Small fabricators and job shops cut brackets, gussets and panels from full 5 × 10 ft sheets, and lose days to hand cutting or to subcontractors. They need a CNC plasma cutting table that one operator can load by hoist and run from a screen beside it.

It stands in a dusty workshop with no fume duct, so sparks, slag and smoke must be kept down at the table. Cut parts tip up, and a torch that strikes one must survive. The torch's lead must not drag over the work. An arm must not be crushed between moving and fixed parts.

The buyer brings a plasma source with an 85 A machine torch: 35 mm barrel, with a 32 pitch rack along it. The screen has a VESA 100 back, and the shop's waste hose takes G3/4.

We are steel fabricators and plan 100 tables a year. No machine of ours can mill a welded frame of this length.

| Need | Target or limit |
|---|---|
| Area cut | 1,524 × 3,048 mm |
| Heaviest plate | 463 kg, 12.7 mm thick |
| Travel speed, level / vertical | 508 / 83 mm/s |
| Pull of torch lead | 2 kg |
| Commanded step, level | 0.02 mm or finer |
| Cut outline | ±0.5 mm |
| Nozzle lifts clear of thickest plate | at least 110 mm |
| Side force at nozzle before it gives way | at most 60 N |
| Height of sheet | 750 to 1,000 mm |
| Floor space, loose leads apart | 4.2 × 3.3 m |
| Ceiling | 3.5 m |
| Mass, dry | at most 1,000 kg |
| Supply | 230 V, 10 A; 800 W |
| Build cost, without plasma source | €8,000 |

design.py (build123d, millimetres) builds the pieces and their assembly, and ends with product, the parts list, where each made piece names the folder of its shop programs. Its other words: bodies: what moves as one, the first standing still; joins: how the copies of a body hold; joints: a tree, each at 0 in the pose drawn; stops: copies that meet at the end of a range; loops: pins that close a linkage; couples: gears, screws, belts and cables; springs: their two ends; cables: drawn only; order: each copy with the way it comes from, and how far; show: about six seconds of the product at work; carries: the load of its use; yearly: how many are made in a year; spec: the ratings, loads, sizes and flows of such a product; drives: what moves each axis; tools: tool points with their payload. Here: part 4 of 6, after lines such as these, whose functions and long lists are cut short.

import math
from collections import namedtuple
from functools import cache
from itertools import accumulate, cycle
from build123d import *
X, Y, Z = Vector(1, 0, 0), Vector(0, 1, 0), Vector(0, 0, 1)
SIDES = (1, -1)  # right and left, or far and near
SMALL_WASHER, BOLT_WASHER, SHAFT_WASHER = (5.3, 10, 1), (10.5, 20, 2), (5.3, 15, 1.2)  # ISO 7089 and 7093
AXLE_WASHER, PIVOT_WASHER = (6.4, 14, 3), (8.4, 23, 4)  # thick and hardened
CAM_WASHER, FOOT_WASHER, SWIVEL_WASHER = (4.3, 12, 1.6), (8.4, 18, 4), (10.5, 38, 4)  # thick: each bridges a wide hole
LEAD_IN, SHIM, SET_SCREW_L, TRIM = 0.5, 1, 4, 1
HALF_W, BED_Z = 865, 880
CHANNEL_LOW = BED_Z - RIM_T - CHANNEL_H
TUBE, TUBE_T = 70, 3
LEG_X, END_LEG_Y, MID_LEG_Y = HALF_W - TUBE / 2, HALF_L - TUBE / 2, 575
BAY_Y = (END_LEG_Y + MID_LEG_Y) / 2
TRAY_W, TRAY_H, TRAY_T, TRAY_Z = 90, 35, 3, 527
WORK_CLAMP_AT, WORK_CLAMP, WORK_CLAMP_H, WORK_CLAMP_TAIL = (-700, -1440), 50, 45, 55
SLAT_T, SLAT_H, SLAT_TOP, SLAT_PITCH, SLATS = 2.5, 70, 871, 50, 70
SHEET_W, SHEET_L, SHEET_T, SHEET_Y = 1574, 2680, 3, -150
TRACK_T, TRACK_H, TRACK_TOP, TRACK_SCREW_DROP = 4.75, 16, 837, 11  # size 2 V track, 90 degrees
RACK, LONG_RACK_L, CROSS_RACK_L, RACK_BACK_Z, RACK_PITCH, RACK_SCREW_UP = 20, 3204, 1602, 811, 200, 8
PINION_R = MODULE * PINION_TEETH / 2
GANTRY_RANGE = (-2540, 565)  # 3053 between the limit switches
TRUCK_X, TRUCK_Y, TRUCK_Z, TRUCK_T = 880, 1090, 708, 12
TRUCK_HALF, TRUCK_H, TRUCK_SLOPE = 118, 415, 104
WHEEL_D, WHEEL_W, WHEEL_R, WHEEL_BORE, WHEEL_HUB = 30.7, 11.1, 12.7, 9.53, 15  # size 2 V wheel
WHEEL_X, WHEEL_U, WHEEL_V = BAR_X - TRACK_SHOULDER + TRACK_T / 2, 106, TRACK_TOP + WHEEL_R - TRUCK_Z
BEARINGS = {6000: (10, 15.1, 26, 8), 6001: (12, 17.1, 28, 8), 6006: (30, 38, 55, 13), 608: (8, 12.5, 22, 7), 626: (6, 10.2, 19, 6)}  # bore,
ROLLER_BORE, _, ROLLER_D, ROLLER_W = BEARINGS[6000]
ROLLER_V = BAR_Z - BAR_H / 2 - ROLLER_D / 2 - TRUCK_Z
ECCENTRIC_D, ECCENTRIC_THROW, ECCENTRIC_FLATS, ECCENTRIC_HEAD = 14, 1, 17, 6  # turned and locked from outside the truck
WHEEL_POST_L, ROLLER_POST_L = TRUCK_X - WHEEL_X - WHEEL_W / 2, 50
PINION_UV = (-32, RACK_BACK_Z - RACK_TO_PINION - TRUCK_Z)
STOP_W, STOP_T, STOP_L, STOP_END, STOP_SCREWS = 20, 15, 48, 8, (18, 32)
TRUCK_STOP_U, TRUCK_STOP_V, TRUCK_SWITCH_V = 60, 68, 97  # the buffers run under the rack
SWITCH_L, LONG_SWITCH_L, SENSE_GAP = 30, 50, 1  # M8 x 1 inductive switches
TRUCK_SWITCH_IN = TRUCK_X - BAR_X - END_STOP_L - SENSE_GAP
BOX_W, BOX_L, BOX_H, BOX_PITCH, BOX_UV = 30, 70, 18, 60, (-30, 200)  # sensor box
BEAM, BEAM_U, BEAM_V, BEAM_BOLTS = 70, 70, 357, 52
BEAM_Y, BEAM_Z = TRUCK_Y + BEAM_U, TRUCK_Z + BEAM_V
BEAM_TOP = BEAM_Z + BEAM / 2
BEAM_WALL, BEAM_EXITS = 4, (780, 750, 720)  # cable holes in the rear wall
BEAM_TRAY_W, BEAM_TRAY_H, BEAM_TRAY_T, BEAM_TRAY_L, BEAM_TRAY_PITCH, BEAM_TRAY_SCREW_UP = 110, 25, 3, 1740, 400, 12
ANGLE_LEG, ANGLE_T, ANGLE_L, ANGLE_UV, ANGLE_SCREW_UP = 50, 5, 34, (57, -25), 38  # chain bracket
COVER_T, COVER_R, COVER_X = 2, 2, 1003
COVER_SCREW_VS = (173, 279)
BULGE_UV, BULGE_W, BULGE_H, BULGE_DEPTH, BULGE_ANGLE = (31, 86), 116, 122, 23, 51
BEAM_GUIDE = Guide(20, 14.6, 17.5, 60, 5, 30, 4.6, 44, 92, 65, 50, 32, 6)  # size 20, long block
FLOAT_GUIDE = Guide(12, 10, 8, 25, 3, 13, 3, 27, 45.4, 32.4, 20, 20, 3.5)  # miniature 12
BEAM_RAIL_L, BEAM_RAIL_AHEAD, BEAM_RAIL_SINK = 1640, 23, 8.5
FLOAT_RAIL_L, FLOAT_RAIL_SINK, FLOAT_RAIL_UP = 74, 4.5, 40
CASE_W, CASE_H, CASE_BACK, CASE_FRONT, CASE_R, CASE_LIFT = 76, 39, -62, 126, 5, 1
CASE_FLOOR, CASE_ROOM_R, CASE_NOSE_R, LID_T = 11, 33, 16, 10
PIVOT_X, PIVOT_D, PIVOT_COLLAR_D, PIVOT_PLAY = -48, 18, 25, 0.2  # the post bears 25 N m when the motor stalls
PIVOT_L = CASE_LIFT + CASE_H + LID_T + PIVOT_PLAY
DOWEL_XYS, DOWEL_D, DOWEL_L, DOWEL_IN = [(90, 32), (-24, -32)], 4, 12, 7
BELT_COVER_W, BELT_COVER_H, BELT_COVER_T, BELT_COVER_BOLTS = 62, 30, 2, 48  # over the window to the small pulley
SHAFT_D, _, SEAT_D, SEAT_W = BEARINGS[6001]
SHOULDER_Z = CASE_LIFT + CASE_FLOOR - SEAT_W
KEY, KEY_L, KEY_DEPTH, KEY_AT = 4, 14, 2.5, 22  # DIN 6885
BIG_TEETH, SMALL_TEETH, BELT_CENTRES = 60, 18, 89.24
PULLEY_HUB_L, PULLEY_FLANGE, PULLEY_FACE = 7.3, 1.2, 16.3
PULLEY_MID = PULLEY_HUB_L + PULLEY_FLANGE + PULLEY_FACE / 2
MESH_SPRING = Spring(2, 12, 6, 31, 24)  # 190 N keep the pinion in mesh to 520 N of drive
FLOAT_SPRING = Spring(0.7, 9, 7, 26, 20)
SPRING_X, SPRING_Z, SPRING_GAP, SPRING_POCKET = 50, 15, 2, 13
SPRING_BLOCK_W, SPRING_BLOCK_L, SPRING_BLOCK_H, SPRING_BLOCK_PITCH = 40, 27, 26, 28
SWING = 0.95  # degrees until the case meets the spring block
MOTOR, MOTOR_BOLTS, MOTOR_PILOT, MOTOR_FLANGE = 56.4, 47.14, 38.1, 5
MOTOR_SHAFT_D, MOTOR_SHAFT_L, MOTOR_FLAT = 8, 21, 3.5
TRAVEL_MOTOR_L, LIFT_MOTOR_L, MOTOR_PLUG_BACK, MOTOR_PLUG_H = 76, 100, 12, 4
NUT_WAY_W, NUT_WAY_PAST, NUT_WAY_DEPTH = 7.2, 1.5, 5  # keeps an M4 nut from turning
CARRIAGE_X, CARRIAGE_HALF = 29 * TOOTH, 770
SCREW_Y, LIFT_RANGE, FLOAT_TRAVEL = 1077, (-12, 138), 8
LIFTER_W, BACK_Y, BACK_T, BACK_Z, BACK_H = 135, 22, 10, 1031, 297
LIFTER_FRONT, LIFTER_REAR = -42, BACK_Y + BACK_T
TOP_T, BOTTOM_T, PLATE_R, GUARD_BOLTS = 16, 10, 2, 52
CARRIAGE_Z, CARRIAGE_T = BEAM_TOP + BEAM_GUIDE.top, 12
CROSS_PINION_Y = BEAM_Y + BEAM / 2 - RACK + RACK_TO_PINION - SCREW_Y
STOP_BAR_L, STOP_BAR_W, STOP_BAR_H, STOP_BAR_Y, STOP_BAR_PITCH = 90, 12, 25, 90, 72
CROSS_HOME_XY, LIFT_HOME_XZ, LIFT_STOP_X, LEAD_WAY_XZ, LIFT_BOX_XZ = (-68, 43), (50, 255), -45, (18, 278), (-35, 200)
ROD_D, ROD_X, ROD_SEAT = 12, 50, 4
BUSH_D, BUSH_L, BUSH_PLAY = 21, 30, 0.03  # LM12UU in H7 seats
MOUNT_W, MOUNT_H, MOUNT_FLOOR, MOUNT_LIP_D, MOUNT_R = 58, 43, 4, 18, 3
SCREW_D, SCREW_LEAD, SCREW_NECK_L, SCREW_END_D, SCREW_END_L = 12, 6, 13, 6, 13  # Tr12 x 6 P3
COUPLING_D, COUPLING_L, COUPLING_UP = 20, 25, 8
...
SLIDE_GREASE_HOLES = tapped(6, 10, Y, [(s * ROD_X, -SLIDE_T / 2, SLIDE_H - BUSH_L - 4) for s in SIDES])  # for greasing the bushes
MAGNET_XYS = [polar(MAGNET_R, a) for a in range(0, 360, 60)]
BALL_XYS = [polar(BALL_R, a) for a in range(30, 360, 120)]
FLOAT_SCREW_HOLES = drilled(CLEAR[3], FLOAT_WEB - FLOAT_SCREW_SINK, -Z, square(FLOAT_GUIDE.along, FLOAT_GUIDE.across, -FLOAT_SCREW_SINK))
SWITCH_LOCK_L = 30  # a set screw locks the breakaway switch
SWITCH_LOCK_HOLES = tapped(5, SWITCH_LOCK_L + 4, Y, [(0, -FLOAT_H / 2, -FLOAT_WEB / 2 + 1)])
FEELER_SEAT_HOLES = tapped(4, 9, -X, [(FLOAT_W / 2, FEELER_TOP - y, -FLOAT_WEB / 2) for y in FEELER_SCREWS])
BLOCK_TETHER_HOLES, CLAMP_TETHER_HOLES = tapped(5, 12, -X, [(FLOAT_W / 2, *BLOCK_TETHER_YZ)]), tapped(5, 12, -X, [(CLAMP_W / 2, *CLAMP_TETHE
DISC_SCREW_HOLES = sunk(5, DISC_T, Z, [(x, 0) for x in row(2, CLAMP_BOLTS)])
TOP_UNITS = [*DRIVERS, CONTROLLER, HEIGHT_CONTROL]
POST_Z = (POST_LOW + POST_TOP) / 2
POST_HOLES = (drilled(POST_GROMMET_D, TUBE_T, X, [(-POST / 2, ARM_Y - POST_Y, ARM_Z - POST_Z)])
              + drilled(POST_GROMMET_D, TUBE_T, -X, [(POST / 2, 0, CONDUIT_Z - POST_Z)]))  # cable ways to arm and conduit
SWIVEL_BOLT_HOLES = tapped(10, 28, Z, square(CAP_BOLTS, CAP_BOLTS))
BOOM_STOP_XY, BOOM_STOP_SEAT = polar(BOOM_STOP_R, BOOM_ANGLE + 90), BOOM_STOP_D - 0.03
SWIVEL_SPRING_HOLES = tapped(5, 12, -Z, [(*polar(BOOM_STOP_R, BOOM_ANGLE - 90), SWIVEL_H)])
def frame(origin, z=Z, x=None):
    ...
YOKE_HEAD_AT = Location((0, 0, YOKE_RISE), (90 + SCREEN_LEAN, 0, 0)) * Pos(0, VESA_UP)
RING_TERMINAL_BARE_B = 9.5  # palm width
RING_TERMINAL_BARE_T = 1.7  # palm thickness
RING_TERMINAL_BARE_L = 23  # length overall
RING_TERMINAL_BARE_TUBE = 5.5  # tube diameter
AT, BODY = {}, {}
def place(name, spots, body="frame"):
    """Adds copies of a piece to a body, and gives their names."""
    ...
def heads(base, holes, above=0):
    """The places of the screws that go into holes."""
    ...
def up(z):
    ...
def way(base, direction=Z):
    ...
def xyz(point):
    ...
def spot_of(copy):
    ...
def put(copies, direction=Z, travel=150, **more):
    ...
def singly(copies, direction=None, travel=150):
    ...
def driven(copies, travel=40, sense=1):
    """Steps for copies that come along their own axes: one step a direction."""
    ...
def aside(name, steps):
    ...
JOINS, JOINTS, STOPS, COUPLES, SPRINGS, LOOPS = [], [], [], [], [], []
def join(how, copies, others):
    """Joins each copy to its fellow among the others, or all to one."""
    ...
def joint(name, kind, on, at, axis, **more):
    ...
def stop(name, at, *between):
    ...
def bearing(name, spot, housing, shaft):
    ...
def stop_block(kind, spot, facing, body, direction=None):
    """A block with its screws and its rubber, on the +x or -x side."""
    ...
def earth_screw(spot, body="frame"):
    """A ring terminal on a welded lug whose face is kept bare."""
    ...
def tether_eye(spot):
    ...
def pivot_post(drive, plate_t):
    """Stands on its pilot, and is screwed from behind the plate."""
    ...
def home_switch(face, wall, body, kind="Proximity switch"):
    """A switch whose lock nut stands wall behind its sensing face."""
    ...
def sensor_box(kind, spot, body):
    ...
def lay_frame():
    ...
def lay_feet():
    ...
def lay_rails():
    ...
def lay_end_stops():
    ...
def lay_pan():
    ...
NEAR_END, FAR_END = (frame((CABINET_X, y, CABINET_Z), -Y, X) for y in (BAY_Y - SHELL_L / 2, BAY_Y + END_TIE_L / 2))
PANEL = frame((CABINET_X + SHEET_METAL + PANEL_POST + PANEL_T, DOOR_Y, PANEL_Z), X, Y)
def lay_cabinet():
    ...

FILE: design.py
def lay_cabinet_fittings():
    steps = []
    for outside, has_fan in ((NEAR_END * up(SHEET_METAL), True), (FAR_END, False)):
        vent, entry = (outside * frame(at, Z if has_fan else -Z, X) for at in (VENT_AT, ENTRY_AT))
        corners = [vent * Pos(p) for p in square(VENT_BOLTS, VENT_BOLTS)]
        inward = frame((0, 0, -SHEET_METAL), -Z, X)
        steps += driven(place("Air filter", vent) + place("Cable entry", entry * inward) + (place("Fan", vent * inward) if has_fan else []))
        steps += driven(place("Case screw", [corner * up(FILTER_T) for corner in corners]) + place("Panel screw", [entry * Pos(p) for p in square(*ENTRY_BOLTS)]))
        if not has_fan:
            steps += driven(place("Sheet nut", [corner * inward for corner in corners]), 130)
    switch = FAR_END * frame(MAIN_SWITCH_AT, -Z, X)
    through_door = [[0, -30, 0], [100, -200, -100], [CABINET_DEPTH, 0, 0]]
    return steps + put(place("Main switch knob", switch), Y) + [{"put": place("Main switch", switch * up(-SHEET_METAL)), "path": through_door}]


def lay_electronics():
    def on_panel(name, *units):
        return place(name, [PANEL * Pos(unit.at) for unit in units])

    def screws(units, z):
        return [PANEL * Pos(p) for unit in units for p in unit_spots(unit, z)]

    behind = frame((0, 0, -PANEL_T), -Z)
    earth, board_top = PANEL * Pos(EARTH_AT), BOARD_POST + BOARD.size[2]
    rail, units = on_panel("DIN rail", DIN_RAIL), [copy for name, (u, _) in DIN_UNITS.items() for copy in place(name, PANEL * Pos(u, DIN_RAIL.at[1]))]
    join("clamp", units, rail)
    steps = put(place("Electronics plate", PANEL)) + aside("switchgear", put(rail) + put(units, Y, 300)) + put(["@switchgear"], X)
    steps += put(on_panel("Stepper driver", *DRIVERS) + on_panel("Motion controller", CONTROLLER) + on_panel("Height controller", HEIGHT_CONTROL)
                 + on_panel("Motor supply", MOTOR_SUPPLY) + on_panel("Logic supply", LOGIC_SUPPLY) + place("Shunt regulator", PANEL * Location(SHUNT.at, 180))
                 + on_panel("Wire duct", WIRE_DUCT) + place("Board post", screws([BOARD], 0)), X)
    steps += put(place("Interface board", PANEL * Pos(*BOARD.at, BOARD_POST)), X)
    steps += driven(place("Panel screw", screws([*TOP_UNITS, SHUNT], UNIT_FLANGE) + screws([DIN_RAIL], 1) + screws([WIRE_DUCT], DUCT_T))
                    + place("Board screw", screws([BOARD], board_top)) + place("Supply screw", [spot * behind for spot in screws([LOGIC_SUPPLY], 0)])
                    + place("Panel screw", [spot * behind for spot in screws([MOTOR_SUPPLY], 0)]) + place("Earth stud", earth * behind))
    steps += singly(place("Earth ring", earth * Rot(0, 0, 135)) + place("Small washer", earth * up(RING_TERMINAL_BARE_T))
                    + place("Earth stud nut", earth * up(RING_TERMINAL_BARE_T + SMALL_WASHER[2])))
    cover = place("Duct cover", PANEL * frame((0, 0, DUCT + DUCT_T), X, -Y))
    join("clamp", cover, ["Wire duct-1"])
    steps += put(cover, X)
    return aside("electronics", steps) + put(["@electronics"], X, 320) + driven(place("Plate screw", [PANEL * Pos(p) for p in square(*PANEL_BOLTS)]))


DOOR_LUG_X, FRONT_LUG_X = HALF_W + DOOR_T - SHEET_METAL - WELD_LUG_REACH, HALF_W - SHEET_METAL - WELD_LUG_REACH
DOOR_LUGS, FRONT_LUGS = ([frame((x, DOOR_Y + s * STRUT_SPAN / 2, HINGE_Z - drop), -Y * s, X) for s in SIDES] for x, drop in zip((DOOR_LUG_X, FRONT_LUG_X), STRUT_DROPS))
DOOR_EARTH = frame((DOOR_LUG_X, EARTH_Y, HINGE_Z - STRUT_DROPS[0]), -Y, X)
FRAME_EARTH = frame((CABINET_X + CABINET_DEPTH / 2, EARTH_Y, CHANNEL_LOW - SHEET_METAL - WELD_LUG_REACH), -Y, Z)
POST_EARTH = frame((POST_X + POST / 2 + WELD_LUG_REACH, POST_Y, POST_EARTH_Z), Y, -X)


def lay_door():
    door = place("Door", frame((HALF_W + DOOR_T - SHEET_METAL, DOOR_Y, DOOR_Z), -X, -Y), "door")
    hinges = [frame((HALF_W, y, HINGE_Z), X, -Z if y > DOOR_Y else Z) for y in row(3, HINGE_PITCH, DOOR_Y)]  # one faces the other way: the door can't slide off
    pins, rings, sleeves = place("Hinge pin", hinges), place("Hinge ring", hinges), place("Hinge sleeve", hinges, "door")
    earth, door_lugs = place("Weld lug", FRAME_EARTH), place("Weld lug", DOOR_LUGS + [DOOR_EARTH], "door")
    rib_z = HINGE_Z - STRUT_DROPS[0] - (WELD_LUG_W + DOOR_RIB_L) / 2
    ribs = place("Door rib", [Pos(DOOR_LUG_X + WELD_LUG_REACH - DOOR_RIB_H / 2, y, rib_z) for y in row(2, STRUT_SPAN + WELD_LUG_T, DOOR_Y)], "door")
    join("weld", pins, ["Side beam-1"])
    join("weld", sleeves + door_lugs + ribs, door)
    join("weld", ribs, door_lugs[1::-1])
    join("weld", earth, ["Cabinet shell-1"])
    joint("door", "hinge", "frame", (HINGE_X, DOOR_Y - HINGE_PITCH, HINGE_Z), -Y, range=[0, DOOR_SWING], after=pose(Y * -DOOR_L) | {"door lock": 90})
    stop("door", 0, door[0], "Cabinet front-1")
    return (put(earth, -Z, 30) + put(pins + rings + sleeves, X)
            + aside("door", put(door) + put(door_lugs, -X) + put(ribs, -X)) + put(["@door"], X))


def lay_gas_springs():
    steps, middle = [], up((AXLE_WASHER[2] + STRUT_PIN_L) / 2)
    for end, upper, lower in zip(("far", "near"), DOOR_LUGS, FRONT_LUGS):
        head, foot, rod_body, tube_body = (upper * middle).position, (lower * middle).position, f"{end} spring rod", f"{end} spring tube"
        halves = place("Gas spring rod", frame(foot, head - foot, Y), rod_body) + place("Gas spring tube", frame(head, foot - head, Y), tube_body)
        steps += driven(place("Axle washer", lower) + place("Axle washer", upper, "door")) + put(halves, way(lower), 40)
        steps += driven(place("Spring pin", lower) + place("Spring pin", upper, "door"))
        joint(rod_body, "hinge", "frame", foot, Y)
        joint(tube_body, "slide", rod_body, head, (head - foot).normalized())
        LOOPS.append({"between": [tube_body, "door"], "at": xyz(head), "axis": xyz(Y)})
        stop("door", DOOR_SWING, *halves)
    return steps


def lay_door_seal_and_switch():
    seal = place("Door seal", frame((HALF_W, DOOR_Y, DOOR_Z), X, Y))
    join("glue", seal, ["Cabinet front-1"])  # self-adhesive
    switch = place("Door switch", frame((HALF_W + DOOR_T - SHEET_METAL - DOOR_SWITCH_GAP, *DOOR_SWITCH_YZ), -X))
    nuts = place("Door switch nut", [frame((HALF_W - inside, *DOOR_SWITCH_YZ), X * s) for s, inside in zip(SIDES, (0, SHEET_METAL))])
    return put(seal + switch, X, 60) + singly(nuts, travel=50)


def lay_door_lock():
    """Its cam turns down behind the cabinet's front, and draws the door onto the seal."""
    spot = frame((HALF_W + DOOR_T, DOOR_Y, LOCK_Z), X, -Z)
    behind = spot * frame((0, 0, -LOCK_GRIP - CAM_T), -Z)
    barrel = place("Door lock", spot, "door") + place("Lock core", spot, "door lock")
    joint("door lock", "hinge", "door", spot.position, X, range=[0, 90], holds_by=barrel)
    return (put(barrel, X, 30) + driven(place("Door lock nut", spot * frame((0, 0, -SHEET_METAL), -Z), "door"))
            + put(place("Lock cam", spot * up(-LOCK_GRIP), "door lock"), -X, 30) + driven(place("Cam washer", behind, "door lock"))
            + driven(place("Panel screw", behind * up(CAM_WASHER[2]), "door lock")))


def with_door_open(steps):
    opened, later = [], {copy for step in steps for copy in step.get("put", [])}
    for step in steps:
        lifted = {copy: [3 * DOOR_T, 0, DOOR_H + HINGE_D] for copy in BODY["door"] if copy not in later and not copy.startswith("Door lock")}
        opened.append(step | {"aside": lifted} if "put" in step else step)
        later -= set(step.get("put", []))
    return opened


def lay_handle():
    grip = frame((HALF_W + DOOR_T, DOOR_Y, HANDLE_Z), X, Z)
    bolts = [grip * Pos(0, y) for y in row(2, HANDLE_BOLTS)]
    return (put(place("Door handle", grip, "door"), X) + driven(place("Cover screw", [bolt * up(HANDLE_T) for bolt in bolts], "door"))
            + driven(place("Sheet nut", [bolt * frame((0, 0, -SHEET_METAL), -Z) for bolt in bolts], "door")))


def on_truck(s, u, v, out=0):
    """A place on the right (1) or left (-1) truck, out from its inner face."""
    return Vector(s * (TRUCK_X + out), TRUCK_Y + u, TRUCK_Z + v)

def lay_wheel(s, e, name):
    post = frame(on_truck(s, e * WHEEL_U, WHEEL_V), -X * s)
    hub, outside = post * up(WHEEL_POST_L), post * frame((0, 0, -TRUCK_T), -Z)
    wheel = bearing("Wheel" if s > 0 else "Flat wheel", hub, name, "gantry")
    joint(name, "hinge", "gantry", hub.position, X)
    COUPLES.append({"follows": name, "drive": "gantry", "friction": True, "between": [wheel[0], "V track-1" if s > 0 else "Flat track-1"]})
    return (driven(place("Wheel post", post, "gantry")) + driven(wheel) + driven(place("Axle washer", [hub * up(WHEEL_W), outside], "gantry"))
            + driven(place("Wheel screw", hub * up(WHEEL_W + AXLE_WASHER[2]), "gantry"), 100) + driven(place("Axle nut", outside * up(AXLE_WASHER[2]), "gantry")))


def lay_roller(s, e, name):
    """With the gantry on its rails, the eccentric sets this hold-down roller to just clear the bar."""
    post = frame(on_truck(s, e * (WHEEL_U - ECCENTRIC_THROW), ROLLER_V), -X * s)
    hub = post * up(ROLLER_POST_L)
    joint(name, "hinge", "gantry", hub.position, X)
    return (driven(place("Eccentric bush", frame(on_truck(s, e * WHEEL_U, ROLLER_V, TRUCK_T), X * s, -Y * e), "gantry")) + driven(place("Roller post", post, "gantry"))
            + driven(place("Roller screw", post * frame((0, 0, -TRUCK_T - ECCENTRIC_HEAD), -Z), "gantry")) + driven(bearing("Roller", hub, name, "gantry"))
            + driven(place("Axle washer", hub * up(ROLLER_W), "gantry")) + driven(place("Roller end screw", hub * up(ROLLER_W + AXLE_WASHER[2]), "gantry")))


def lay_truck(s, side):
    steps = put(place("Truck plate", frame(on_truck(s, 0, 0, 0 if s > 0 else TRUCK_T), X, Y), "gantry")) + pivot_post(BELT_DRIVES[SIDES.index(s)], TRUCK_T)
    for e, end, limit in zip((-1, 1), ("front", "rear"), GANTRY_RANGE):
        bumper, more = stop_block("Truck block", frame(on_truck(s, e * TRUCK_STOP_U, TRUCK_STOP_V), -X * s, Y * s), e * s, "gantry")
        stop("gantry", limit, bumper, f"End stop-{2 + e + SIDES.index(s)}")
        steps += more + lay_wheel(s, e, f"{side} {end} wheel") + lay_roller(s, e, f"{side} {end} roller")
        steps += home_switch(frame(on_truck(s, e * WHEEL_U, TRUCK_SWITCH_V, -TRUCK_SWITCH_IN), X * s, Z), TRUCK_T + TRUCK_SWITCH_IN, "gantry", "Limit switch")
    if s > 0:
        bracket = frame(on_truck(s, *ANGLE_UV, TRUCK_T), -Y, X)
        steps += sensor_box("Junction box", frame(on_truck(s, *BOX_UV, TRUCK_T), X, Y), "gantry")
        steps += put(place("Chain bracket", bracket, "gantry"), X) + driven(place("Bracket screw", heads(bracket, ANGLE_SCREW_HOLES), "gantry"))
    return aside(f"{side} truck", steps) + put([f"@{side} truck"], X * s)


BEAM_AT, LIFTER = Pos(0, BEAM_Y, BEAM_Z), Pos(CARRIAGE_X, SCREW_Y)
BACK = LIFTER * frame((0, LIFTER_REAR, BACK_Z), -Y, X)
FLOAT = LIFTER * frame((0, FLOAT_FACE, FLOAT_Z), -Y, X)
BOOT = LIFTER * Location((0, TORCH_Y, TORCH_TIP), BOOT_TURN)


def lay_gantry():
    joint("gantry", "slide", "frame", (0, TRUCK_Y, TRACK_TOP), Y, range=list(GANTRY_RANGE))
    rail, rack = Pos(0, BEAM_Y - BEAM_RAIL_AHEAD, BEAM_TOP), frame((0, BEAM_Y + BEAM / 2 - RACK, BEAM_TOP), Y, -X)
    limits = [round(s * CARRIAGE_HALF - CARRIAGE_X, 2) for s in (-1, 1)]
    joint("carriage", "slide", "gantry", (rail * Pos(CARRIAGE_X, 0, BEAM_GUIDE.h / 2)).position, X, range=limits)
    steps = put(place("Beam", BEAM_AT, "gantry")) + put(place("Beam rail", rail, "gantry") + place("Cross rack", rack, "gantry"))
    steps += put(place("Beam tray", BEAM_AT * Pos(0, BEAM / 2, -BEAM / 2), "gantry")
                 + place("Beam grommet", [BEAM_AT * frame((x, BEAM / 2, 0), -Y) for x in BEAM_EXITS], "gantry"), Y)
    steps += driven(place("Rail screw", heads(BEAM_AT, BEAM_RAIL_HOLES, BEAM_GUIDE.h - BEAM_RAIL_SINK), "gantry") + place("Rack screw", heads(rack, RACK_HOLES[CROSS_RACK_L]), "gantry")
                    + place("Bracket screw", heads(BEAM_AT, BEAM_TRAY_SCREW_HOLES, BEAM_TRAY_T), "gantry"))
    steps += put(place("Beam block", rail * Pos(CARRIAGE_X, 0), "carriage"), X, 800)
    for s, limit in zip((-1, 1), limits):
        bumper, more = stop_block("Buffer block", BEAM_AT * frame((s * CROSS_STOP_X, CROSS_STOP_Y, BEAM / 2), Z, -X), s, "gantry")
        stop("carriage", limit, "Stop bar-1", bumper)
        steps += more
    flag = BEAM_AT * frame((FLAG_X, -BEAM / 2, FLAG_UP), -Y, -X)  # what the cross home switch senses
    steps += driven(place("Stop block", flag, "gantry")) + driven(place("Block screw", heads(flag, STOP_SCREW_HOLES), "gantry"))
    dowels = place("Dowel", heads(BEAM_AT, BEAM_DOWEL_HOLES, -DOWEL_IN), "gantry")
    join("press", dowels, ["Beam-1"])
    steps += driven(dowels)
    steps += lay_truck(1, "right") + lay_truck(-1, "left") + driven(place("Beam screw", heads(BEAM_AT, BEAM_END_HOLES, TRUCK_T), "gantry"))
    return aside("gantry", steps) + put(["@gantry"], Y, 950)


Drive = namedtuple("Drive", "name base rack_side plug_side axis body shaft rack")
BELT_DRIVES = [Drive("right", frame(on_truck(1, *PINION_UV, TRUCK_T), X, Y), 1, 1, "gantry", "gantry", "Long pinion shaft", "Long rack-1"),
               Drive("left", frame(on_truck(-1, *PINION_UV, TRUCK_T), -X, Y), -1, -1, "gantry", "gantry", "Long pinion shaft", "Long rack-2"),
               Drive("cross", LIFTER * Pos(0, CROSS_PINION_Y, CARRIAGE_Z + CARRIAGE_T), -1, 1, "carriage", "carriage", "Short pinion shaft", "Cross rack-1")]
LID_Z = CASE_LIFT + CASE_H


def motor_of(drive):
    return drive.base * frame((BELT_CENTRES, 0, LID_Z + LID_T), -Z, -X * drive.plug_side)


def lay_belt_drive(drive):
    base, s, out = drive.base, drive.rack_side, way(drive.base)
    swing, pinion, rotor = (f"{drive.name} {word}" for word in ("drive", "pinion", "rotor"))
    case, lid, shaft = base * up(CASE_LIFT), base * up(LID_Z), base * Location((0, 0, SHOULDER_Z), 90)
    wheel, motor, spindle = shaft * up(SEAT_W + SHIM), motor_of(drive), lid * frame((BELT_CENTRES, 0, LID_T), -Z, X)
    belt_z = SHOULDER_Z + SEAT_W + SHIM + PULLEY_MID
    small = base * frame((BELT_CENTRES, 0, belt_z + PULLEY_MID), -Z, X)
    block = base * frame((SPRING_X, -s * (SPRING_BLOCK_Y + SPRING_BLOCK_L / 2), SPRING_Z), Y * s, -X * s)
    spring = block * up(SPRING_BLOCK_L + SPRING_GAP - MESH_SPRING.fitted)
    toothed, big, belt = place(drive.shaft, shaft, pinion), place("Big pulley", wheel, pinion), place("Belt", base * up(belt_z), swing)
    little, coil = place("Small pulley", small, rotor), place("Mesh spring", spring, drive.body)

    steps = put(place("Drive case", case, swing)) + driven(bearing("Pinion bearing", shaft, swing, pinion)) + driven(toothed, 60, -1)
    steps += driven(place("Pulley spacer", shaft * up(SEAT_W), pinion))
    steps += [{"put": place("Key", shaft * frame((SHAFT_D / 2 - KEY_DEPTH, 0, KEY_AT), X, Z), pinion), "path": [xyz(way(shaft, X) * 6), xyz(out * 40)]}]
    # The endless belt is only laid over the big pulley's flange
    steps += aside(f"{drive.name} belt", put(big) + [{"put": belt, "in_place": "wound"}]) + put([f"@{drive.name} belt"], out, 50)
    dowel = place("Dowel", [lid * Pos(*p, -DOWEL_IN) for p in DOWEL_XYS], swing)
    steps += driven(place("Pulley spacer", lid * up(-SHIM), pinion) + dowel)
    on_lid = put(place("Drive lid", lid, swing)) + driven(bearing("Pinion bearing", lid, swing, pinion), 20, -1)
    on_lid += aside(f"{drive.name} motor", put(place("Travel motor", motor, swing) + place("Travel motor shaft", spindle, rotor)) + driven(little)
                    + driven(place("Set screw", [small * frame(side * (r + SET_SCREW_L) + Z * PULLEY_HUB_L / 2, side) for side, r in ((X, MOTOR_FLAT), (Y, MOTOR_SHAFT_D / 2))], rotor)))
    on_lid += put([f"@{drive.name} motor"], out, 40) + driven(place("Motor nut", [lid * frame((*p, NUT_WAY_DEPTH), -Z, X) for p in MOTOR_SCREW_XYS], swing))
    on_lid += driven(place("Motor screw", [lid * Pos(*p, LID_T + MOTOR_FLANGE) for p in MOTOR_SCREW_XYS], swing))
    # With the motor slid in, the slack belt is led over the small pulley through the window; 120 N draw the motor back before its screws are tightened.
    steps += aside(f"{drive.name} lid", on_lid) + put([f"@{drive.name} lid"], out, 40)
    steps += driven(place("Case screw", [lid * Pos(*p, LID_T) for p in LID_SCREW_XYS], swing) + place("Shaft washer", lid * up(SEAT_W), pinion))
    steps += driven(place("Shaft screw", lid * up(SEAT_W + SHAFT_WASHER[2]), pinion) + place("Belt cover", case * frame((CASE_FRONT, 0, CASE_H - BELT_COVER_H / 2), X, Y), swing))
    steps += driven(place("Cover screw", heads(case, CASE_END_HOLES, BELT_COVER_T), swing))
    join("press", dowel, BODY[swing][1:2])

    joint(swing, "hinge", drive.body, (base * Pos(PIVOT_X, 0)).position, out * -s, range=[0, SWING])
    joint(pinion, "hinge", swing, shaft.position, out * s)
    joint(rotor, "hinge", swing, motor.position, out * s)
    COUPLES.append({"follows": pinion, "drive": drive.axis, "ratio": math.degrees(1 / PINION_R), "between": toothed + [drive.rack]})
    COUPLES.append({"follows": rotor, "drive": pinion, "between": little + big, "belt": belt[0]})
    SPRINGS.append({"copy": coil[0], "from": [drive.body, xyz(spring.position)], "to": [swing, xyz((spring * up(MESH_SPRING.fitted)).position)]})
    holder = place("Spring block", block, drive.body)
    stop(swing, SWING, BODY[swing][1], holder[0])
    pivot = base * Pos(PIVOT_X, 0)
    return (aside(swing, steps) + put([f"@{swing}"], out, 100)
            + singly(place("Pivot washer", pivot * up(PIVOT_L), drive.body) + place("Pivot screw", pivot * up(PIVOT_L + PIVOT_WASHER[2]), drive.body), travel=70)
            + aside(f"{drive.name} spring", put(holder) + driven(coil)) + [{"put": [f"@{drive.name} spring"], "path": [xyz(way(block) * -8), xyz(out * 150)]}]
            + driven(place("Spring block screw", heads(block, SPRING_BLOCK_HOLES), drive.body)))


def lay_slide():
    slide, saddle = LIFTER * up(SLIDE_Z), LIFTER * up(SLIDE_Z + SADDLE_H)
    hanger = FLOAT * frame((HANGER_X, FLOAT_H / 2 - HANGER_SINK, -FLOAT_WEB / 2), Y)
    body, bushes = place("Lift slide", slide, "lift"), [place("Ball bush", [slide * Pos(s * ROD_X, 0, z) for s in SIDES], "lift") for z in (0, SLIDE_H - BUSH_L)]
    block, magnets = place("Float block", FLOAT, "float"), place("Magnet", [FLOAT * Pos(*p, MAGNET_PROUD - MAGNET_H) for p in MAGNET_XYS], "float")
    bracket, coil = place("Float bracket", saddle, "lift"), place("Float spring", hanger, "float")
    join("glue", bushes[0] + bushes[1], body)  # retaining compound
    join("glue", magnets, block)
    steps = put(body) + put(bushes[0], -Z) + put(bushes[1]) + driven(place("Float rail", slide * frame((0, -SLIDE_T / 2, FLOAT_RAIL_UP), -Y, Z), "lift"))
    steps += driven(place("Float rail screw", heads(slide, SLIDE_RAIL_HOLES, FLOAT_GUIDE.h - FLOAT_RAIL_SINK), "lift")
                    + place("Grease plug", heads(slide, SLIDE_GREASE_HOLES), "lift"))
    steps += put(place("Float guide", LIFTER * frame((0, -SLIDE_T / 2, FLOAT_Z), -Y, Z), "float"), -Z)
    steps += aside("float", put(block) + driven(magnets) + driven(place("Breakaway switch", FLOAT * frame((0, 0, DISC_GAP - BREAKAWAY_GAP), -Z), "float"))
                   + driven(place("Switch lock screw", heads(FLOAT, SWITCH_LOCK_HOLES, SWITCH_LOCK_L + (BREAKAWAY_D - FLOAT_H) / 2), "float")))
    steps += put(["@float"], -Y) + driven(place("Float screw", heads(FLOAT, FLOAT_SCREW_HOLES), "float")) + put(coil) + put(bracket)
    steps += driven(place("Case screw", heads(slide, SLIDE_BRACKET_HOLES, BRACKET_T), "lift") + place("Hanger screw", hanger, "float") + place("Lead nut", saddle * up(BRACKET_T), "lift"), 60)
    steps += driven(place("Box screw", heads(slide, SLIDE_NUT_HOLES, BRACKET_T + NUT_FLANGE), "lift"))
    feeler = FLOAT * Location((FLOAT_W / 2 + FEELER_T, FEELER_TOP, -FLOAT_WEB / 2), 180)
    reach = FLOAT_Z + FEELER_TOP - SLIDE_Z - SADDLE_H - BRACKET_T - SENSE_GAP
    steps += put(place("Feeler arm", feeler, "float"), X) + driven(place("Feeler screw", heads(FLOAT, FEELER_SEAT_HOLES, FEELER_T), "float"))
    steps += home_switch(feeler * frame((FEELER_REACH, reach), -Y), reach, "float")
    joint("lift", "slide", "carriage", slide.position, Z, range=list(LIFT_RANGE))
    joint("float", "slide", "lift", (FLOAT * up(-FLOAT_T)).position, Z, range=[0, FLOAT_TRAVEL])
    stop("float", 0, "Hanger screw-1", bracket[0])
    stop("float", FLOAT_TRAVEL, block[0], bracket[0])
    SPRINGS.append({"copy": coil[0], "from": ["float", xyz(hanger.position)], "to": ["lift", xyz((hanger * up(FLOAT_SPRING.fitted)).position)]})
    return aside("slide", steps) + put(["@slide"], Z, 320)


LIFT_MOTOR = LIFTER * frame((0, 0, BACK_Z + BACK_H + TOP_T + MOUNT_H), -Z, -X)


def lay_lifter():
    deck, bottom, top = LIFTER * up(CARRIAGE_Z), LIFTER * up(BACK_Z - BOTTOM_T), LIFTER * up(BACK_Z + BACK_H)
    mount = top * up(TOP_T)
    steps = aside("carriage", put(place("Carriage plate", deck, "carriage")) + put(place("Carriage rib", deck * frame((-CARRIAGE_T / 2, LIFTER_REAR, CARRIAGE_T), X, Y), "carriage"))
                  + put(place("Stop bar", deck * Pos(0, STOP_BAR_Y), "carriage"), -Z)
                  + driven(place("Block screw", heads(deck, CARRIAGE_RIB_HOLES + CARRIAGE_BAR_HOLES), "carriage")) + pivot_post(BELT_DRIVES[2], CARRIAGE_T))
    steps += put(["@carriage"]) + driven(place("Small washer", heads(deck, CARRIAGE_BLOCK_HOLES), "carriage"))
    steps += driven(place("Carriage screw", heads(deck, CARRIAGE_BLOCK_HOLES, SMALL_WASHER[2]), "carriage"))
    sensing = BEAM_Z + FLAG_UP + STOP_END + SENSE_GAP
    steps += home_switch(LIFTER * Pos(*CROSS_HOME_XY, sensing), CARRIAGE_Z + CARRIAGE_T - sensing, "carriage")
    bumper, more = stop_block("Stop block", BACK * frame((LIFT_STOP_X, LIFT_STOP_UP, BACK_T), Z, -Y), 1, "carriage", Z)
    reach = LIFTER_REAR - SLIDE_T / 2 - SENSE_GAP
    steps += aside("lifter", put(place("Lifter back", BACK, "carriage")) + sensor_box("Sensor box", BACK * frame(LIFT_BOX_XZ, -Z, X), "carriage")
                   + home_switch(BACK * frame((*LIFT_HOME_XZ, reach), -Z), reach, "carriage") + driven(place("Lifter grommet", BACK * Pos(LEAD_WAY_XZ), "carriage"), 40, -1))
    steps += put(["@lifter"], -Y) + driven(place("Back screw", heads(BACK, BACK_SCREW_HOLES), "carriage")) + put(place("Lifter bottom", bottom, "carriage"), -Y)
    steps += put(place("Guide rod", [LIFTER * Pos(s * ROD_X, 0, BACK_Z - ROD_SEAT) for s in SIDES], "carriage")
                 + bearing("Foot bearing", LIFTER * up(BACK_Z - BEARINGS[626][3]), "carriage", "lead screw"), Z, 320)
    steps += driven(place("Rail screw", [bottom * frame(p, -Z) for p in PLATE_SCREW_XYS], "carriage"))
    steps += lay_slide() + more + put(place("Lead screw", LIFTER * up(BACK_Z), "lead screw"), Z, 320) + put(place("Lifter top", top, "carriage"))
    steps += driven(place("Top screw", [top * Pos(*p, TOP_T) for p in PLATE_SCREW_XYS], "carriage") + bearing("Head bearing", mount * up(-BEARINGS[608][3]), "carriage", "lead screw"))
    coupling = place("Coupling", mount * up(COUPLING_UP), "lead screw")
    steps += driven(place("Screw shim", mount, "lead screw")) + driven(place("Lock nut", mount * up(SHIM), "lead screw")) + put(place("Motor mount", mount, "carriage")) + put(coupling)
    steps += put(place("Lift motor", LIFT_MOTOR, "carriage") + place("Lift motor shaft", LIFT_MOTOR, "lead screw"))
    steps += driven(place("Mount screw", [LIFT_MOTOR * frame(p, -Z) for p in square(MOTOR_BOLTS, MOTOR_BOLTS, -MOTOR_FLANGE)], "carriage"), 170)
    join("press", ["Foot bearing inner ring-1"], ["Lead screw-1"])
    join("clamp", ["Lead screw-1", "Lift motor shaft-1"], coupling)
    joint("lead screw", "hinge", "carriage", mount.position, Z)
    COUPLES.append({"follows": "lead screw", "drive": "lift", "ratio": -360 / SCREW_LEAD, "between": ["Lead screw-1", "Lead nut-1"], "unit": True})
    stop("lift", LIFT_RANGE[0], "Lift slide-1", "Lifter bottom-1")
    stop("lift", LIFT_RANGE[1], "Lift slide-1", bumper)
    return steps


def lay_torch():
    face, tip, middle = FLOAT * up(DISC_GAP), LIFTER * Pos(0, TORCH_Y, TORCH_TIP), LIFTER * Pos(0, TORCH_Y, FLOAT_Z)
    spindle = middle * frame((BARREL_SPIGOT_L - CLAMP_W / 2, SPINDLE_Y), -X, Y)
    disc, balls = place("Breakaway disc", face, "float"), place("Seat ball", [face * Pos(*p, BALL_SUNK) for p in BALL_XYS], "float")
    clamp, barrel = place("Torch clamp", middle, "float"), place("Knob barrel", spindle * up(BARREL_SPIGOT_L), "float")
    torch = place("Torch", tip, "torch") + place("Torch cap", tip, "torch") + place("Torch nozzle", tip, "torch") + place("Torch boot", BOOT, "torch")
    pinion, knob = place("Holder pinion", spindle, "handwheel"), place("Clamp knob", spindle * up(KNOB_UP), "handwheel")
    pin = place("Knob pin", spindle * frame((-KNOB_PIN_L / 2, 0, KNOB_UP + SPINDLE_PIN_UP), X), "handwheel")
    thumb = place("Thumb screw", middle * frame((TORCH_D / 2 + THUMB_SCREW_L, 0), X), "float")
    join("glue", balls, disc)  # they set with the disc on its seat, so that all three bear
    join("magnet", [f"Magnet-{k + 1}" for k in range(len(MAGNET_XYS))], disc)
    join("glue", barrel, clamp)  # retaining compound
    join("press", pin, pinion)
    lowest = round(FLOAT_Z + CLAMP_H / 2 - TORCH_TIP - TORCH_H, 2)
    highest = round(FLOAT_Z - TORCH_TIP - TORCH_RACK_Z + TORCH_RACK_L / 2 - HOLDER_R, 2)  # beyond, the rack leaves the pinion and the torch lifts out
    joint("torch", "slide", "float", middle.position, Z, range=[lowest, highest], after={"lift": LIFT_RANGE[1]}, comes_out=True, holds_by=thumb + torch[:1])
    joint("handwheel", "hinge", "float", spindle.position, X)
    COUPLES.append({"follows": "handwheel", "drive": "torch", "ratio": math.degrees(1 / HOLDER_R), "between": pinion + torch[:1]})
    stop("torch", lowest, torch[-1], clamp[0])
    steps = put(disc) + put(balls, Y) + put(clamp, -Y) + driven(place("Block screw", heads(face, DISC_SCREW_HOLES), "float"))
    steps += put(torch, Z, 260) + driven(pinion, 60) + driven(barrel, 60)
    steps += driven(place("Friction washer", spindle * up(BARREL_SPIGOT_L + BARREL_L), "float")) + driven(knob) + driven(pin, 40, -1) + driven(thumb)
    eyes = [base * frame(holes[0].at, X, down) for base, holes, down in ((FLOAT, BLOCK_TETHER_HOLES, -Y.rotate(Axis.X, -TETHER_LEAN)), (middle, CLAMP_TETHER_HOLES, -Z))]
    return aside("torch holder", steps) + put(["@torch holder"], -Y) + tether_eye(eyes[0]) + tether_eye(eyes[1])


def lay_covers():
    steps = []
    for s, side in zip(SIDES, ("Right", "Left")):
        cover = place(f"{side} cover", frame((s * COVER_X, TRUCK_Y, TRUCK_Z), -X * s, -Y * s), "gantry")
        bulge = place("Cover bulge", frame(on_truck(s, *BULGE_UV, COVER_X - TRUCK_X + COVER_T + BULGE_DEPTH), -X * s, Y), "gantry")
        join("weld", bulge, cover)
        steps += aside(f"{side.lower()} cover", put(cover) + put(bulge, X * s)) + put([f"@{side.lower()} cover"], X * s)
        steps += driven(place("Cover screw", [frame(on_truck(s, e * (TRUCK_HALF + COVER_T), v, TRUCK_T / 2), Y * e) for e in SIDES for v in COVER_SCREW_VS], "gantry"))
    return steps


def chain_turns(chain, shift=0):
    """The angle at each pin, with the moving end shifted away from the bend: a tight bend, then an even curve to the last link."""
    def turns(start, over):
        end = start + (180 + over) / chain.turn
        ease = (chain.last_heading - 180 - over) / (chain.links - end)
        return [chain.turn * max(0, min(k + 1, end) - max(k, start)) + ease * max(0, k + 1 - max(k, end)) for k in range(chain.links)]

    def miss(start, over):
        reached = sum(complex(*polar(LINK_PITCH, heading)) for heading in accumulate(turns(start, over)))
        return reached - complex(chain.end_u - shift, chain.end_v)

    start, over, nudge = (chain.links - 180 / chain.turn + (chain.end_u - shift) / LINK_PITCH) / 2, 0, 1e-4
    for _ in range(12):
        error = miss(start, over)
        a, b = (miss(start + nudge, over) - error) / nudge, (miss(start, over + nudge) - error) / nudge
        start, over = start - (error / b).imag / (a / b).imag, over - (error / a).imag / (b / a).imag
    return turns(start, over)


def pose(shift):
    values = {"carriage": shift.X, "gantry": shift.Y, "lift": shift.Z}
    for chain, moved in ((LONG_CHAIN, shift.Y), (CROSS_CHAIN, shift.X)):
        values |= {f"{chain.name} {k + 1}": now - drawn for k, (now, drawn) in enumerate(zip(chain_turns(chain, moved), chain_turns(chain)))}
    return {name: round(value, 5) for name, value in values.items()}


LONG_CHAIN_AT, CROSS_CHAIN_AT = frame((LONG_CHAIN_X, LONG_CHAIN_Y, LONG_CHAIN_Z), Z, -Y), frame((CROSS_CHAIN_X, CROSS_CHAIN_Y, CROSS_CHAIN_Z), Z, -X)


def chain_links(chain, first_pin):
    """Each link's body and place."""
    links, pin = [], first_pin
    for k, turn in enumerate(chain_turns(chain)):
        links.append((f"{chain.name} {k + 1}", pin * Rot(0, -turn, 0)))
        pin = links[-1][1] * Pos(LINK_PITCH, 0)
    return links


def lay_chain(chain, first_pin, fixed, moving):
    ends = [(first_pin * Pos(-LINK_PITCH, 0), fixed), (first_pin * frame((chain.end_u, 0, chain.end_v), -Z, -X), moving)]
    steps, before, axis = [], fixed, way(first_pin, -Y)
    for kind, (end, body) in zip(("Fixed", "Moving"), ends):
        steps += driven(place(f"{kind} chain end", end, body), 20)
        steps += driven(place("Tray screw" if body == fixed else "Chain screw", [end * Pos(x, 0, LINK_BAR_T - LINK_H / 2) for x in LINK_SCREWS], body), 20)
    steps += driven(place("Sheet nut", [ends[0][0] * frame((x, 0, -LINK_H / 2 - TRAY_T), -Z) for x in LINK_SCREWS], fixed), 20)
    for (name, spot), turn in zip(chain_links(chain, first_pin), chain_turns(chain)):
        steps.append({"put": place("Chain link", spot, name), "in_place": "opened"})  # its cheeks spring over the pins
        free = before != fixed  # the first link lies on its tray and can only rise
        joint(name, "hinge", before, spot.position, axis, limp=free, range=[round(-LINK_BACK_TURN - turn, 2) if free else 0, round(LINK_TURN - turn, 2)])
        before = name
    LOOPS.append({"between": [before, moving], "at": xyz(ends[1][0].position), "axis": xyz(axis)})
    return steps


SWIVEL_AT = Pos(POST_X, POST_Y, POST_TOP + PAD_T)
BOOM = SWIVEL_AT * Location((0, 0, SWIVEL_H + SWIVEL_NECK_L), BOOM_ANGLE)
BOOM_TOP = PAD_T + POST
CONSOLE = Location((POLE_X, POLE_Y, 0), CONSOLE_TURN)
YOKE = CONSOLE * Pos(0, -(POLE + YOKE_T) / 2, YOKE_KNEE_Z)
PC = YOKE * YOKE_HEAD_AT * up(YOKE_T / 2)
DESK = YOKE * Rot(DESK_SLOPE, 0, 0) * Pos(DESK_SHIFT, -DESK_START, YOKE_T / 2 + DESK_T)

def lay_post():
    post, arms = place("Post", Pos(POST_X, POST_Y, POST_Z)), place("Outrigger", [frame((POST_X + (POST + OUTRIGGER_L) / 2, POST_Y, z), X, Y) for z in POST_ZS])
    faces = [spot * up(POST_SEAT_T) for spot in AT["Post seat"]]
    pads, cap, earth = place("Post pad", faces), place("Post cap", SWIVEL_AT * up(-PAD_T)), place("Weld lug", POST_EARTH)
    lug = place("Arm lug", frame((POST_X - (POST + LUG_W) / 2, ARM_Y - ARM_W / 2 - ARM_PLATE_T, ARM_Z), -Y, X))
    hoops = place("Lead hoop", [frame((POST_X, POST_Y - POST / 4, z), Y, X) for z in POST_HOOPS])
    join("weld", arms + cap + lug + hoops + earth, post)
    join("weld", pads, arms)
    grommets = place("Post grommet", [Pos(POST_X, POST_Y, POST_Z) * frame(h.at, h.along) for h in POST_HOLES])
    steps = aside("post", put(post) + put(arms + earth, X) + put(pads, X) + put(cap) + put(lug, -X) + put(hoops, Y))
    bolts = [face * Pos(x, 0, PAD_T) for face in faces for x in row(2, PAD_BOLTS)]
    steps += put(["@post"], -X, 300) + driven(grommets, 20, -1) + driven(place("Bolt washer", bolts)) + driven(place("Post bolt", [bolt * up(BOLT_WASHER[2]) for bolt in bolts]))
    return steps + earth_screw(POST_EARTH)


def lay_boom():
    boom, flange = place("Boom", BOOM * frame(((BOOM_L - CAP) / 2, 0, BOOM_TOP - POST / 2), X, Y), "boom"), place("Boom flange", BOOM, "boom")
    pin = place("Swivel pin", SWIVEL_AT * frame((0, 0, SWIVEL_H), -Z), "boom")
    ends = [BOOM * frame((u, -s * POST / 2, BOOM_TOP - TUBE_T / 2), Y * s, X * s) for s, u in zip(SIDES, (BOOM_L - CAP / 2, -CAP / 2))]
    on_saddle = Location((0, LEAD_SADDLE_R, POST / 2), LEAD_SADDLE_HOOP) * frame((0, HOOP_LEG - LEAD_D / 2 - LEAD_SADDLE_R), -Y, Z)
    saddles, guards = place("Lead saddle", ends, "boom"), place("Lead hoop", [end * on_saddle for end in ends], "boom")
    hoops = place("Lead hoop", [BOOM * frame((x, 0, BOOM_TOP - 0.75 * POST), Z, Y) for x in BOOM_HOOPS], "boom")
    hook = HANGER_D / 2 + BOOM_SPRING.wire
    span = BOOM_SPRING.fitted - 2 * hook
    pull = BOOM * Location((0, -BOOM_STOP_R, PAD_T - WELD_LUG_REACH), math.degrees(math.asin(BOOM_STOP_R / span)))
    spring, anchor = pull * frame((-hook, 0), X, Y), pull * frame((span, -HANGER_L / 3), Y, Z)
    lug, coil = place("Weld lug", anchor, "boom"), place("Boom spring", spring)
    housing, peg = place("Swivel housing", SWIVEL_AT), place("Boom stop", SWIVEL_AT * Pos(*BOOM_STOP_XY, SWIVEL_H - BOOM_STOP_IN))
    for copies, others in ((flange + hoops + saddles + lug, boom), (pin, flange), (guards, saddles)):
        join("weld", copies, others)
    join("press", peg, housing)
    joint("boom", "hinge", "frame", BOOM.position, Z, range=[-BOOM_SWING, BOOM_SWING], holds_by="load")  # the lead draws it along against its spring
    for s in SIDES:
        stop("boom", s * BOOM_SWING, flange[0], peg[0])
    SPRINGS.append({"copy": coil[0], "from": ["frame", xyz(spring.position)], "to": ["boom", xyz((spring * up(BOOM_SPRING.fitted)).position)]})

    clip, under = BOOM * frame((BOOM_L - CAP / 2 - CLIP_BACK, 0, BOOM_TOP), Z, -Y), SWIVEL_AT * frame((0, 0, 0), -Z)
    steps = put(boom) + put(flange + lug, -Z) + put(pin, -Z) + put(hoops + saddles) + singly(guards)
    steps += put(place("Lead clip", clip, "boom") + place("Lead clip liner", clip, "boom")) + put(place("Small washer", clip * Pos(CLIP_REACH, 0, CLIP_LEGS), "boom"), way(clip, X), 20)
    steps += driven(place("Bracket screw", clip * Pos(CLIP_REACH, 0, CLIP_LEGS + SMALL_WASHER[2]), "boom"))  # M5: its head passes the loop
    races = [bearing("Swivel bearing", SWIVEL_AT * up(z), "frame", "boom") for z in (0, SWIVEL_H - SWIVEL_SEAT_W)]
    spacer = place("Swivel spacer", SWIVEL_AT * up(SWIVEL_SEAT_W), "boom")
    steps += aside("swivel", put(housing) + put(races[0], -Z) + put(spacer) + put(races[1] + peg + coil)
                   + driven(place("Spring pin", heads(SWIVEL_AT, SWIVEL_SPRING_HOLES))))
    steps += put(["@swivel"], -Z) + driven(place("Hanger screw", anchor, "boom"))
    steps += singly(place("Swivel washer", under, "boom") + place("Post bolt", under * up(SWIVEL_WASHER[2]), "boom"))
    bolts = heads(SWIVEL_AT, SWIVEL_BOLT_HOLES, PAD_T)
    return aside("boom", steps) + put(["@boom"]) + driven(place("Bolt washer", bolts)) + driven(place("Through bolt", [bolt * up(BOLT_WASHER[2]) for bolt in bolts]))


def lay_console():
    lug = spot_of("Arm lug-1")
    plate, arm = place("Arm plate", lug * up(-ARM_PLATE_T)), place("Console arm", frame((ARM_END + ARM_L / 2, ARM_Y, ARM_Z), X, Y))
    forearm, pole = place("Console forearm", CONSOLE * frame((0, POLE / 2, ARM_Z), Y, -X)), place("Console pole", CONSOLE * up(POLE_LOW + POLE_L / 2))
    yoke, tray = place("Console yoke", YOKE), place("Keyboard tray", DESK)
    chain = plate + arm + forearm + pole + yoke + tray
    join("weld", chain[1:], chain[:-1])
    earth = CONSOLE * frame((0, POLE / 2 + WELD_LUG_REACH, CONSOLE_EARTH_Z), -X, -Y)
    earth_lug = place("Weld lug", earth)
    join("weld", earth_lug, pole)
    steps = aside("console", singly(arm + plate + forearm + pole + yoke, -Y) + driven(tray) + put(earth_lug, Y)) + put(["@console"], -X) + earth_screw(earth)
    steps += driven(place("Arm screw", [lug * Pos(0, y, LUG_T) for y in LUG_SCREWS])) + driven(place("PC", PC) + place("Screen", PC))
    steps += driven(place("VESA screw", [PC * frame(p, -Z) for p in square(VESA, VESA, -YOKE_T)]))
    lining = place("Arm grommet", frame((ARM_END, ARM_Y, ARM_Z), X, Y))
    join("press", lining, arm)
    steps += put(lining, -X, 30)
    button, reset, keyboard = DESK * Pos(STOP_BUTTON_AT), DESK * Pos(RESET_AT), place("Keyboard", DESK * Pos(KEYBOARD_AT))
    join("rests", keyboard, tray)
    steps += driven(place("Stop button", button) + place("Reset button", reset) + keyboard)
    return steps + driven(place("Stop box", button * up(-DESK_T)) + place("Reset nut", reset * up(-DESK_T - RESET_NUT_H)), 40, -1)


def lay_plugs():
    """The ends of the four leads that leave the machine lie on the floor."""
    return put([copy for name, (x, y, d, _) in PLUGS.items() for copy in place(name, frame((x, y, d / 2), Y))])


def lay_sheet():
    sheet = place("Steel sheet", Pos(0, SHEET_Y, SLAT_TOP))
    for k in (7, 33, 58):
        join("rests", sheet, [f"Slat-{k}"])
    clamp = place("Work clamp", Pos(*WORK_CLAMP_AT, SLAT_TOP + SHEET_T))
    join("magnet", clamp, sheet)
    return [{"put": sheet, "path": [[0, -290, 0], [0, 0, 120]]}] + put(clamp)


# Every screw that goes into a tapped hole on gantry, drives and lifter is set with medium thread locker.
ORDER = (lay_frame() + lay_cabinet() + lay_door() + lay_feet()
         + with_door_open(lay_cabinet_fittings() + lay_electronics() + earth_screw(FRAME_EARTH) + earth_screw(DOOR_EARTH, "door")
                          + lay_gas_springs() + lay_door_seal_and_switch() + lay_door_lock())
         + lay_handle() + lay_rails() + lay_pan()
         + lay_gantry() + lay_end_stops() + lay_lifter() + [step for drive in BELT_DRIVES for step in lay_belt_drive(drive)]
         + lay_chain(LONG_CHAIN, LONG_CHAIN_AT, "frame", "gantry") + lay_chain(CROSS_CHAIN, CROSS_CHAIN_AT, "gantry", "carriage")
         + lay_covers() + lay_torch() + lay_post() + lay_boom() + lay_console() + lay_plugs() + lay_sheet())


# Cables

CABLES = []
BLACK_CABLE, GREY_CABLE, RED_CABLE, BLUE_CABLE, EARTH_CABLE = "black rubber", "#9a9c9c rubber", "#b0281e rubber", "#2448a0 rubber", "#8fb81e rubber"


def laid(body, corners, r, base=Location()):
    """A cable's way over corners, each rounded to r."""
    points = [(base * Pos(Vector(p))).position for p in corners]
    runs = [(b - a).normalized() for a, b in zip(points, points[1:])]
    through = [(points[0], runs[0])]
    for corner, before, after in zip(points[1:], runs, runs[1:]):
        setback = r * math.tan(math.radians(before.get_angle(after) / 2))
        through += [(corner - before * setback, before), (corner + after * setback, after)]
    through.append((points[-1], runs[-1]))
    return [[body, xyz(p), xyz(run)] for k, (p, run) in enumerate(through) if not k or (p - through[k - 1][0]).length > LEAD_IN]


def cable(d, through, finish=BLACK_CABLE):
    CABLES.append({"d": d, "finish": finish, "through": through})


def in_chain(chain, first_pin, lane):
    return [[body, xyz((spot * Pos(LINK_PITCH / 2, lane)).position), xyz(way(spot, X))] for body, spot in chain_links(chain, first_pin)]


def plug_of(motor, length):
    return (motor * Pos(0, MOTOR / 2 + MOTOR_PLUG_H, MOTOR_PLUG_BACK - length)).position


# Terminals in the cabinet, as the corners from each to its slot in the duct
PLUG_V, DIN_V = DRIVERS[0].at[1] - DRIVERS[0].size[1] / 2 - UNIT_PLUG, DIN_RAIL.at[1] + DIN_H / 2
DUCT_LANES = cycle(row(5, 6))


def at_plug(u, z=17):
    return [(u, PLUG_V, z)]


def at_driver(k, plug):
    return at_plug(DRIVERS[k].at[0] + UNIT_PLUG, {"power": 16, "motor": 34, "signal": 52}[plug])


def at_rail(u, level):
    return [(u, DIN_V, 12 + 10 * level)]


def at_supply(u, v, z):
    return [(u, v, 22), (u, v, z)]


def at_board(terminal):
    return [(BOARD.at[0] + BOARD_TERMINALS[terminal], BOARD.at[1] - BOARD.size[1] / 2 + 2, BOARD_POST + 5.5)]


def through_duct(start, end):
    lane = next(DUCT_LANES)
    return start + [(start[-1][0], lane, start[-1][2]), (end[-1][0], lane, end[-1][2])] + end[::-1]


def wire(d, start, end, finish=GREY_CABLE):
    cable(d, laid("frame", through_duct(start, end), 3.1 * d, PANEL), finish)


def leaving(start, end, column, level):
    """Corners from a terminal along the duct and out through the near (-1) or far (1) cable entry."""
    x, z = CABINET_X + ENTRY_AT[0] + (column - 2) * ENTRY_PITCH, CABINET_Z + ENTRY_AT[1] + level * ENTRY_PITCH / 2
    lane = (column - 2) * 3 + level * 4 - 4
    inside = start + [(start[-1][0], lane, start[-1][2]), (end * (DUCT_L / 2 + 15), lane, 14 + 9 * column)]
    return [(PANEL * Pos(p)).position for p in inside] + [Vector(x, BAY_Y + end * (SHELL_L / 2 - 25), z)]


def wire_cabinet():
    switch = (PANEL.inverse() * spot_of("Main switch-1") * up(-MAIN_SWITCH[2])).position
    for start, end in ((at_rail(240, 0), at_rail(180, 0)), (at_rail(180, 1), at_rail(280, 1)), (at_rail(140, 3), at_supply(20, -80, 44)),
                       (at_rail(300, 4), at_supply(-200, -150, 52)), (at_supply(-200, -80, 44), at_rail(140, 2))):
        wire(6, start, end, BLACK_CABLE)
    wire(6, [tuple(switch + Y * 12), (470, switch.Y + 12, switch.Z), (470, -50, 42)], at_rail(220, 3), BLACK_CABLE)
    for k in range(len(DRIVERS)):
        wire(5, at_rail(140 + 20 * (k // 2), k % 2), at_driver(k, "power"), RED_CABLE)
        wire(4, at_plug(-100 + 20 * k), at_driver(k, "signal"))
    wire(5, at_supply(20, -135, 52), at_rail(140, 4), BLUE_CABLE)
    wire(5, at_rail(120, 1), [(-140, SHUNT.at[1] + SHUNT.size[1] / 2 + UNIT_PLUG, 17)], RED_CABLE)
    u, v, z = (PANEL.inverse() * spot_of("Door switch-1") * up(DOOR_SWITCH_L)).position
    wire(4, [(u, v, z), (u, v, 52), (u, -50, 52)], at_rail(360, 4))
    for level, end in zip((2, 2.5, 3, 3.5), (at_plug(-20), at_board("power"), at_plug(300), at_rail(340, 3))):
        wire(4, at_rail(160, level), end, BLUE_CABLE)
    fan = (PANEL.inverse() * spot_of("Fan-1") * up(FAN_T / 2)).position
    for s, colour in zip(SIDES, (RED_CABLE, BLACK_CABLE)):
        wire(2, at_rail(160 + 2 * s, 4), [(fan.X, fan.Y - FAN / 2, 50 + 2 * s)], colour)
    for start, end in ((at_rail(340, 0), at_rail(300, 0)), (at_rail(340, 1), at_board("safety")), (at_board("signals"), at_plug(20, 11)), (at_plug(320), at_plug(20, 22))):
        wire(4, start, end)
    x, y, d, _ = PLUGS["Mains plug"]
    entry, terminal = leaving(at_plug(0), 1, 0, -1)[-1], (PANEL * Pos(switch - Y * 12)).position
    cable(8, laid("frame", [(x, y, d / 2), (x, y - 150, d / 2), (x, y - 180, entry.Z), (x, 1660, entry.Z), (terminal.X, 1660, terminal.Z), terminal], 30))
    x, y, d, _ = PLUGS["Plasma control plug"]
    for column, start in ((3, at_board("torch")), (4, at_plug(340))):
        corners = leaving(start, 1, column, -1)
        side = x + 5 * (column - 3.5)
        cable(5, laid("frame", corners + [(corners[-1].X, y - 180, corners[-1].Z), (side, y - 150, d / 2), (side, y, d / 2)], 21), GREY_CABLE)


RING_MOUTH = Pos(RING_TERMINAL_BARE_L - RING_TERMINAL_BARE_B / 2, 0, RING_TERMINAL_BARE_TUBE / 2)


def in_conduit(start, column, level, beside, above):
    """Corners from a terminal through the far cable entry to the conduit's last bend."""
    corners = leaving(start, 1, column, level)
    last, y, z = corners[-1], END_LEG_Y + beside, CONDUIT_Z + above
    return corners + [(last.X, y, last.Z), (last.X, y, z)] + [(x - beside * math.tan(math.radians(CONDUIT_BEND / 2)), y + beside, z) for x, y in CONDUIT[1:3]]


def in_arm(start, column, beside, above):
    """The same, and on up the post and out of the arm's end."""
    x, y, z = POST_X + above, ARM_Y + beside, ARM_Z + above
    return in_conduit(start, column, 1, beside, above) + [(x, POST_Y + beside, CONDUIT_Z + above), (x, y, z), (ARM_END - 30 - beside, y, z)]


def wire_earths():
    """Plate, frame, door, pan, post and console each have their own wire from the terminal row."""
    plate, cabinet, door, pan, post, console = ((spot * RING_MOUTH).position for spot in AT["Earth ring"])
    wire(4, at_rail(180, 2), [tuple((PANEL.inverse() * Pos(plate)).position), (400, -44, 12)], EARTH_CABLE)
    start, out = ((PANEL * Pos(190, DIN_V - 9, z)).position for z in (DIN_DEPTH - 14, 2 * DUCT))
    cable(4, laid("frame", [start, out, cabinet - Z * 60, cabinet], 13), EARTH_CABLE)
    strap = laid("frame", [start - Y * 9, out - Y * 9, (out.X + 30, door.Y, out.Z - 60), (out.X + 70, door.Y, out.Z + 60)], 13)
    cable(4, strap + [["door", xyz(door), xyz(X)]], EARTH_CABLE)
    x = CONDUIT[-1][0] - 20
    rise = [(x, POST_Y, CONDUIT_Z + 9), (x, post.Y, CONDUIT_Z + 40), (x + 50, post.Y, CONDUIT_Z + 40), (x + 50, post.Y, post.Z), post]
    cable(4, laid("frame", in_conduit(at_rail(200, 1), 1, -1, 0, 9) + rise, 13), EARTH_CABLE)
    cable(4, laid("frame", in_arm(at_rail(200, 2), 3, 3.3, 3.3) + [console + way(CONSOLE, Y) * 60, console], 13), EARTH_CABLE)
    corners, under_beam = leaving(at_rail(200, 3), 1, 4, 1), CHANNEL_LOW - 3
    last, y = corners[-1], END_LEG_Y + 15
    cable(4, laid("frame", corners + [(last.X, y, last.Z), (last.X, y, under_beam), (pan.X, y, under_beam), (pan.X, pan.Y, under_beam), pan], 13), EARTH_CABLE)
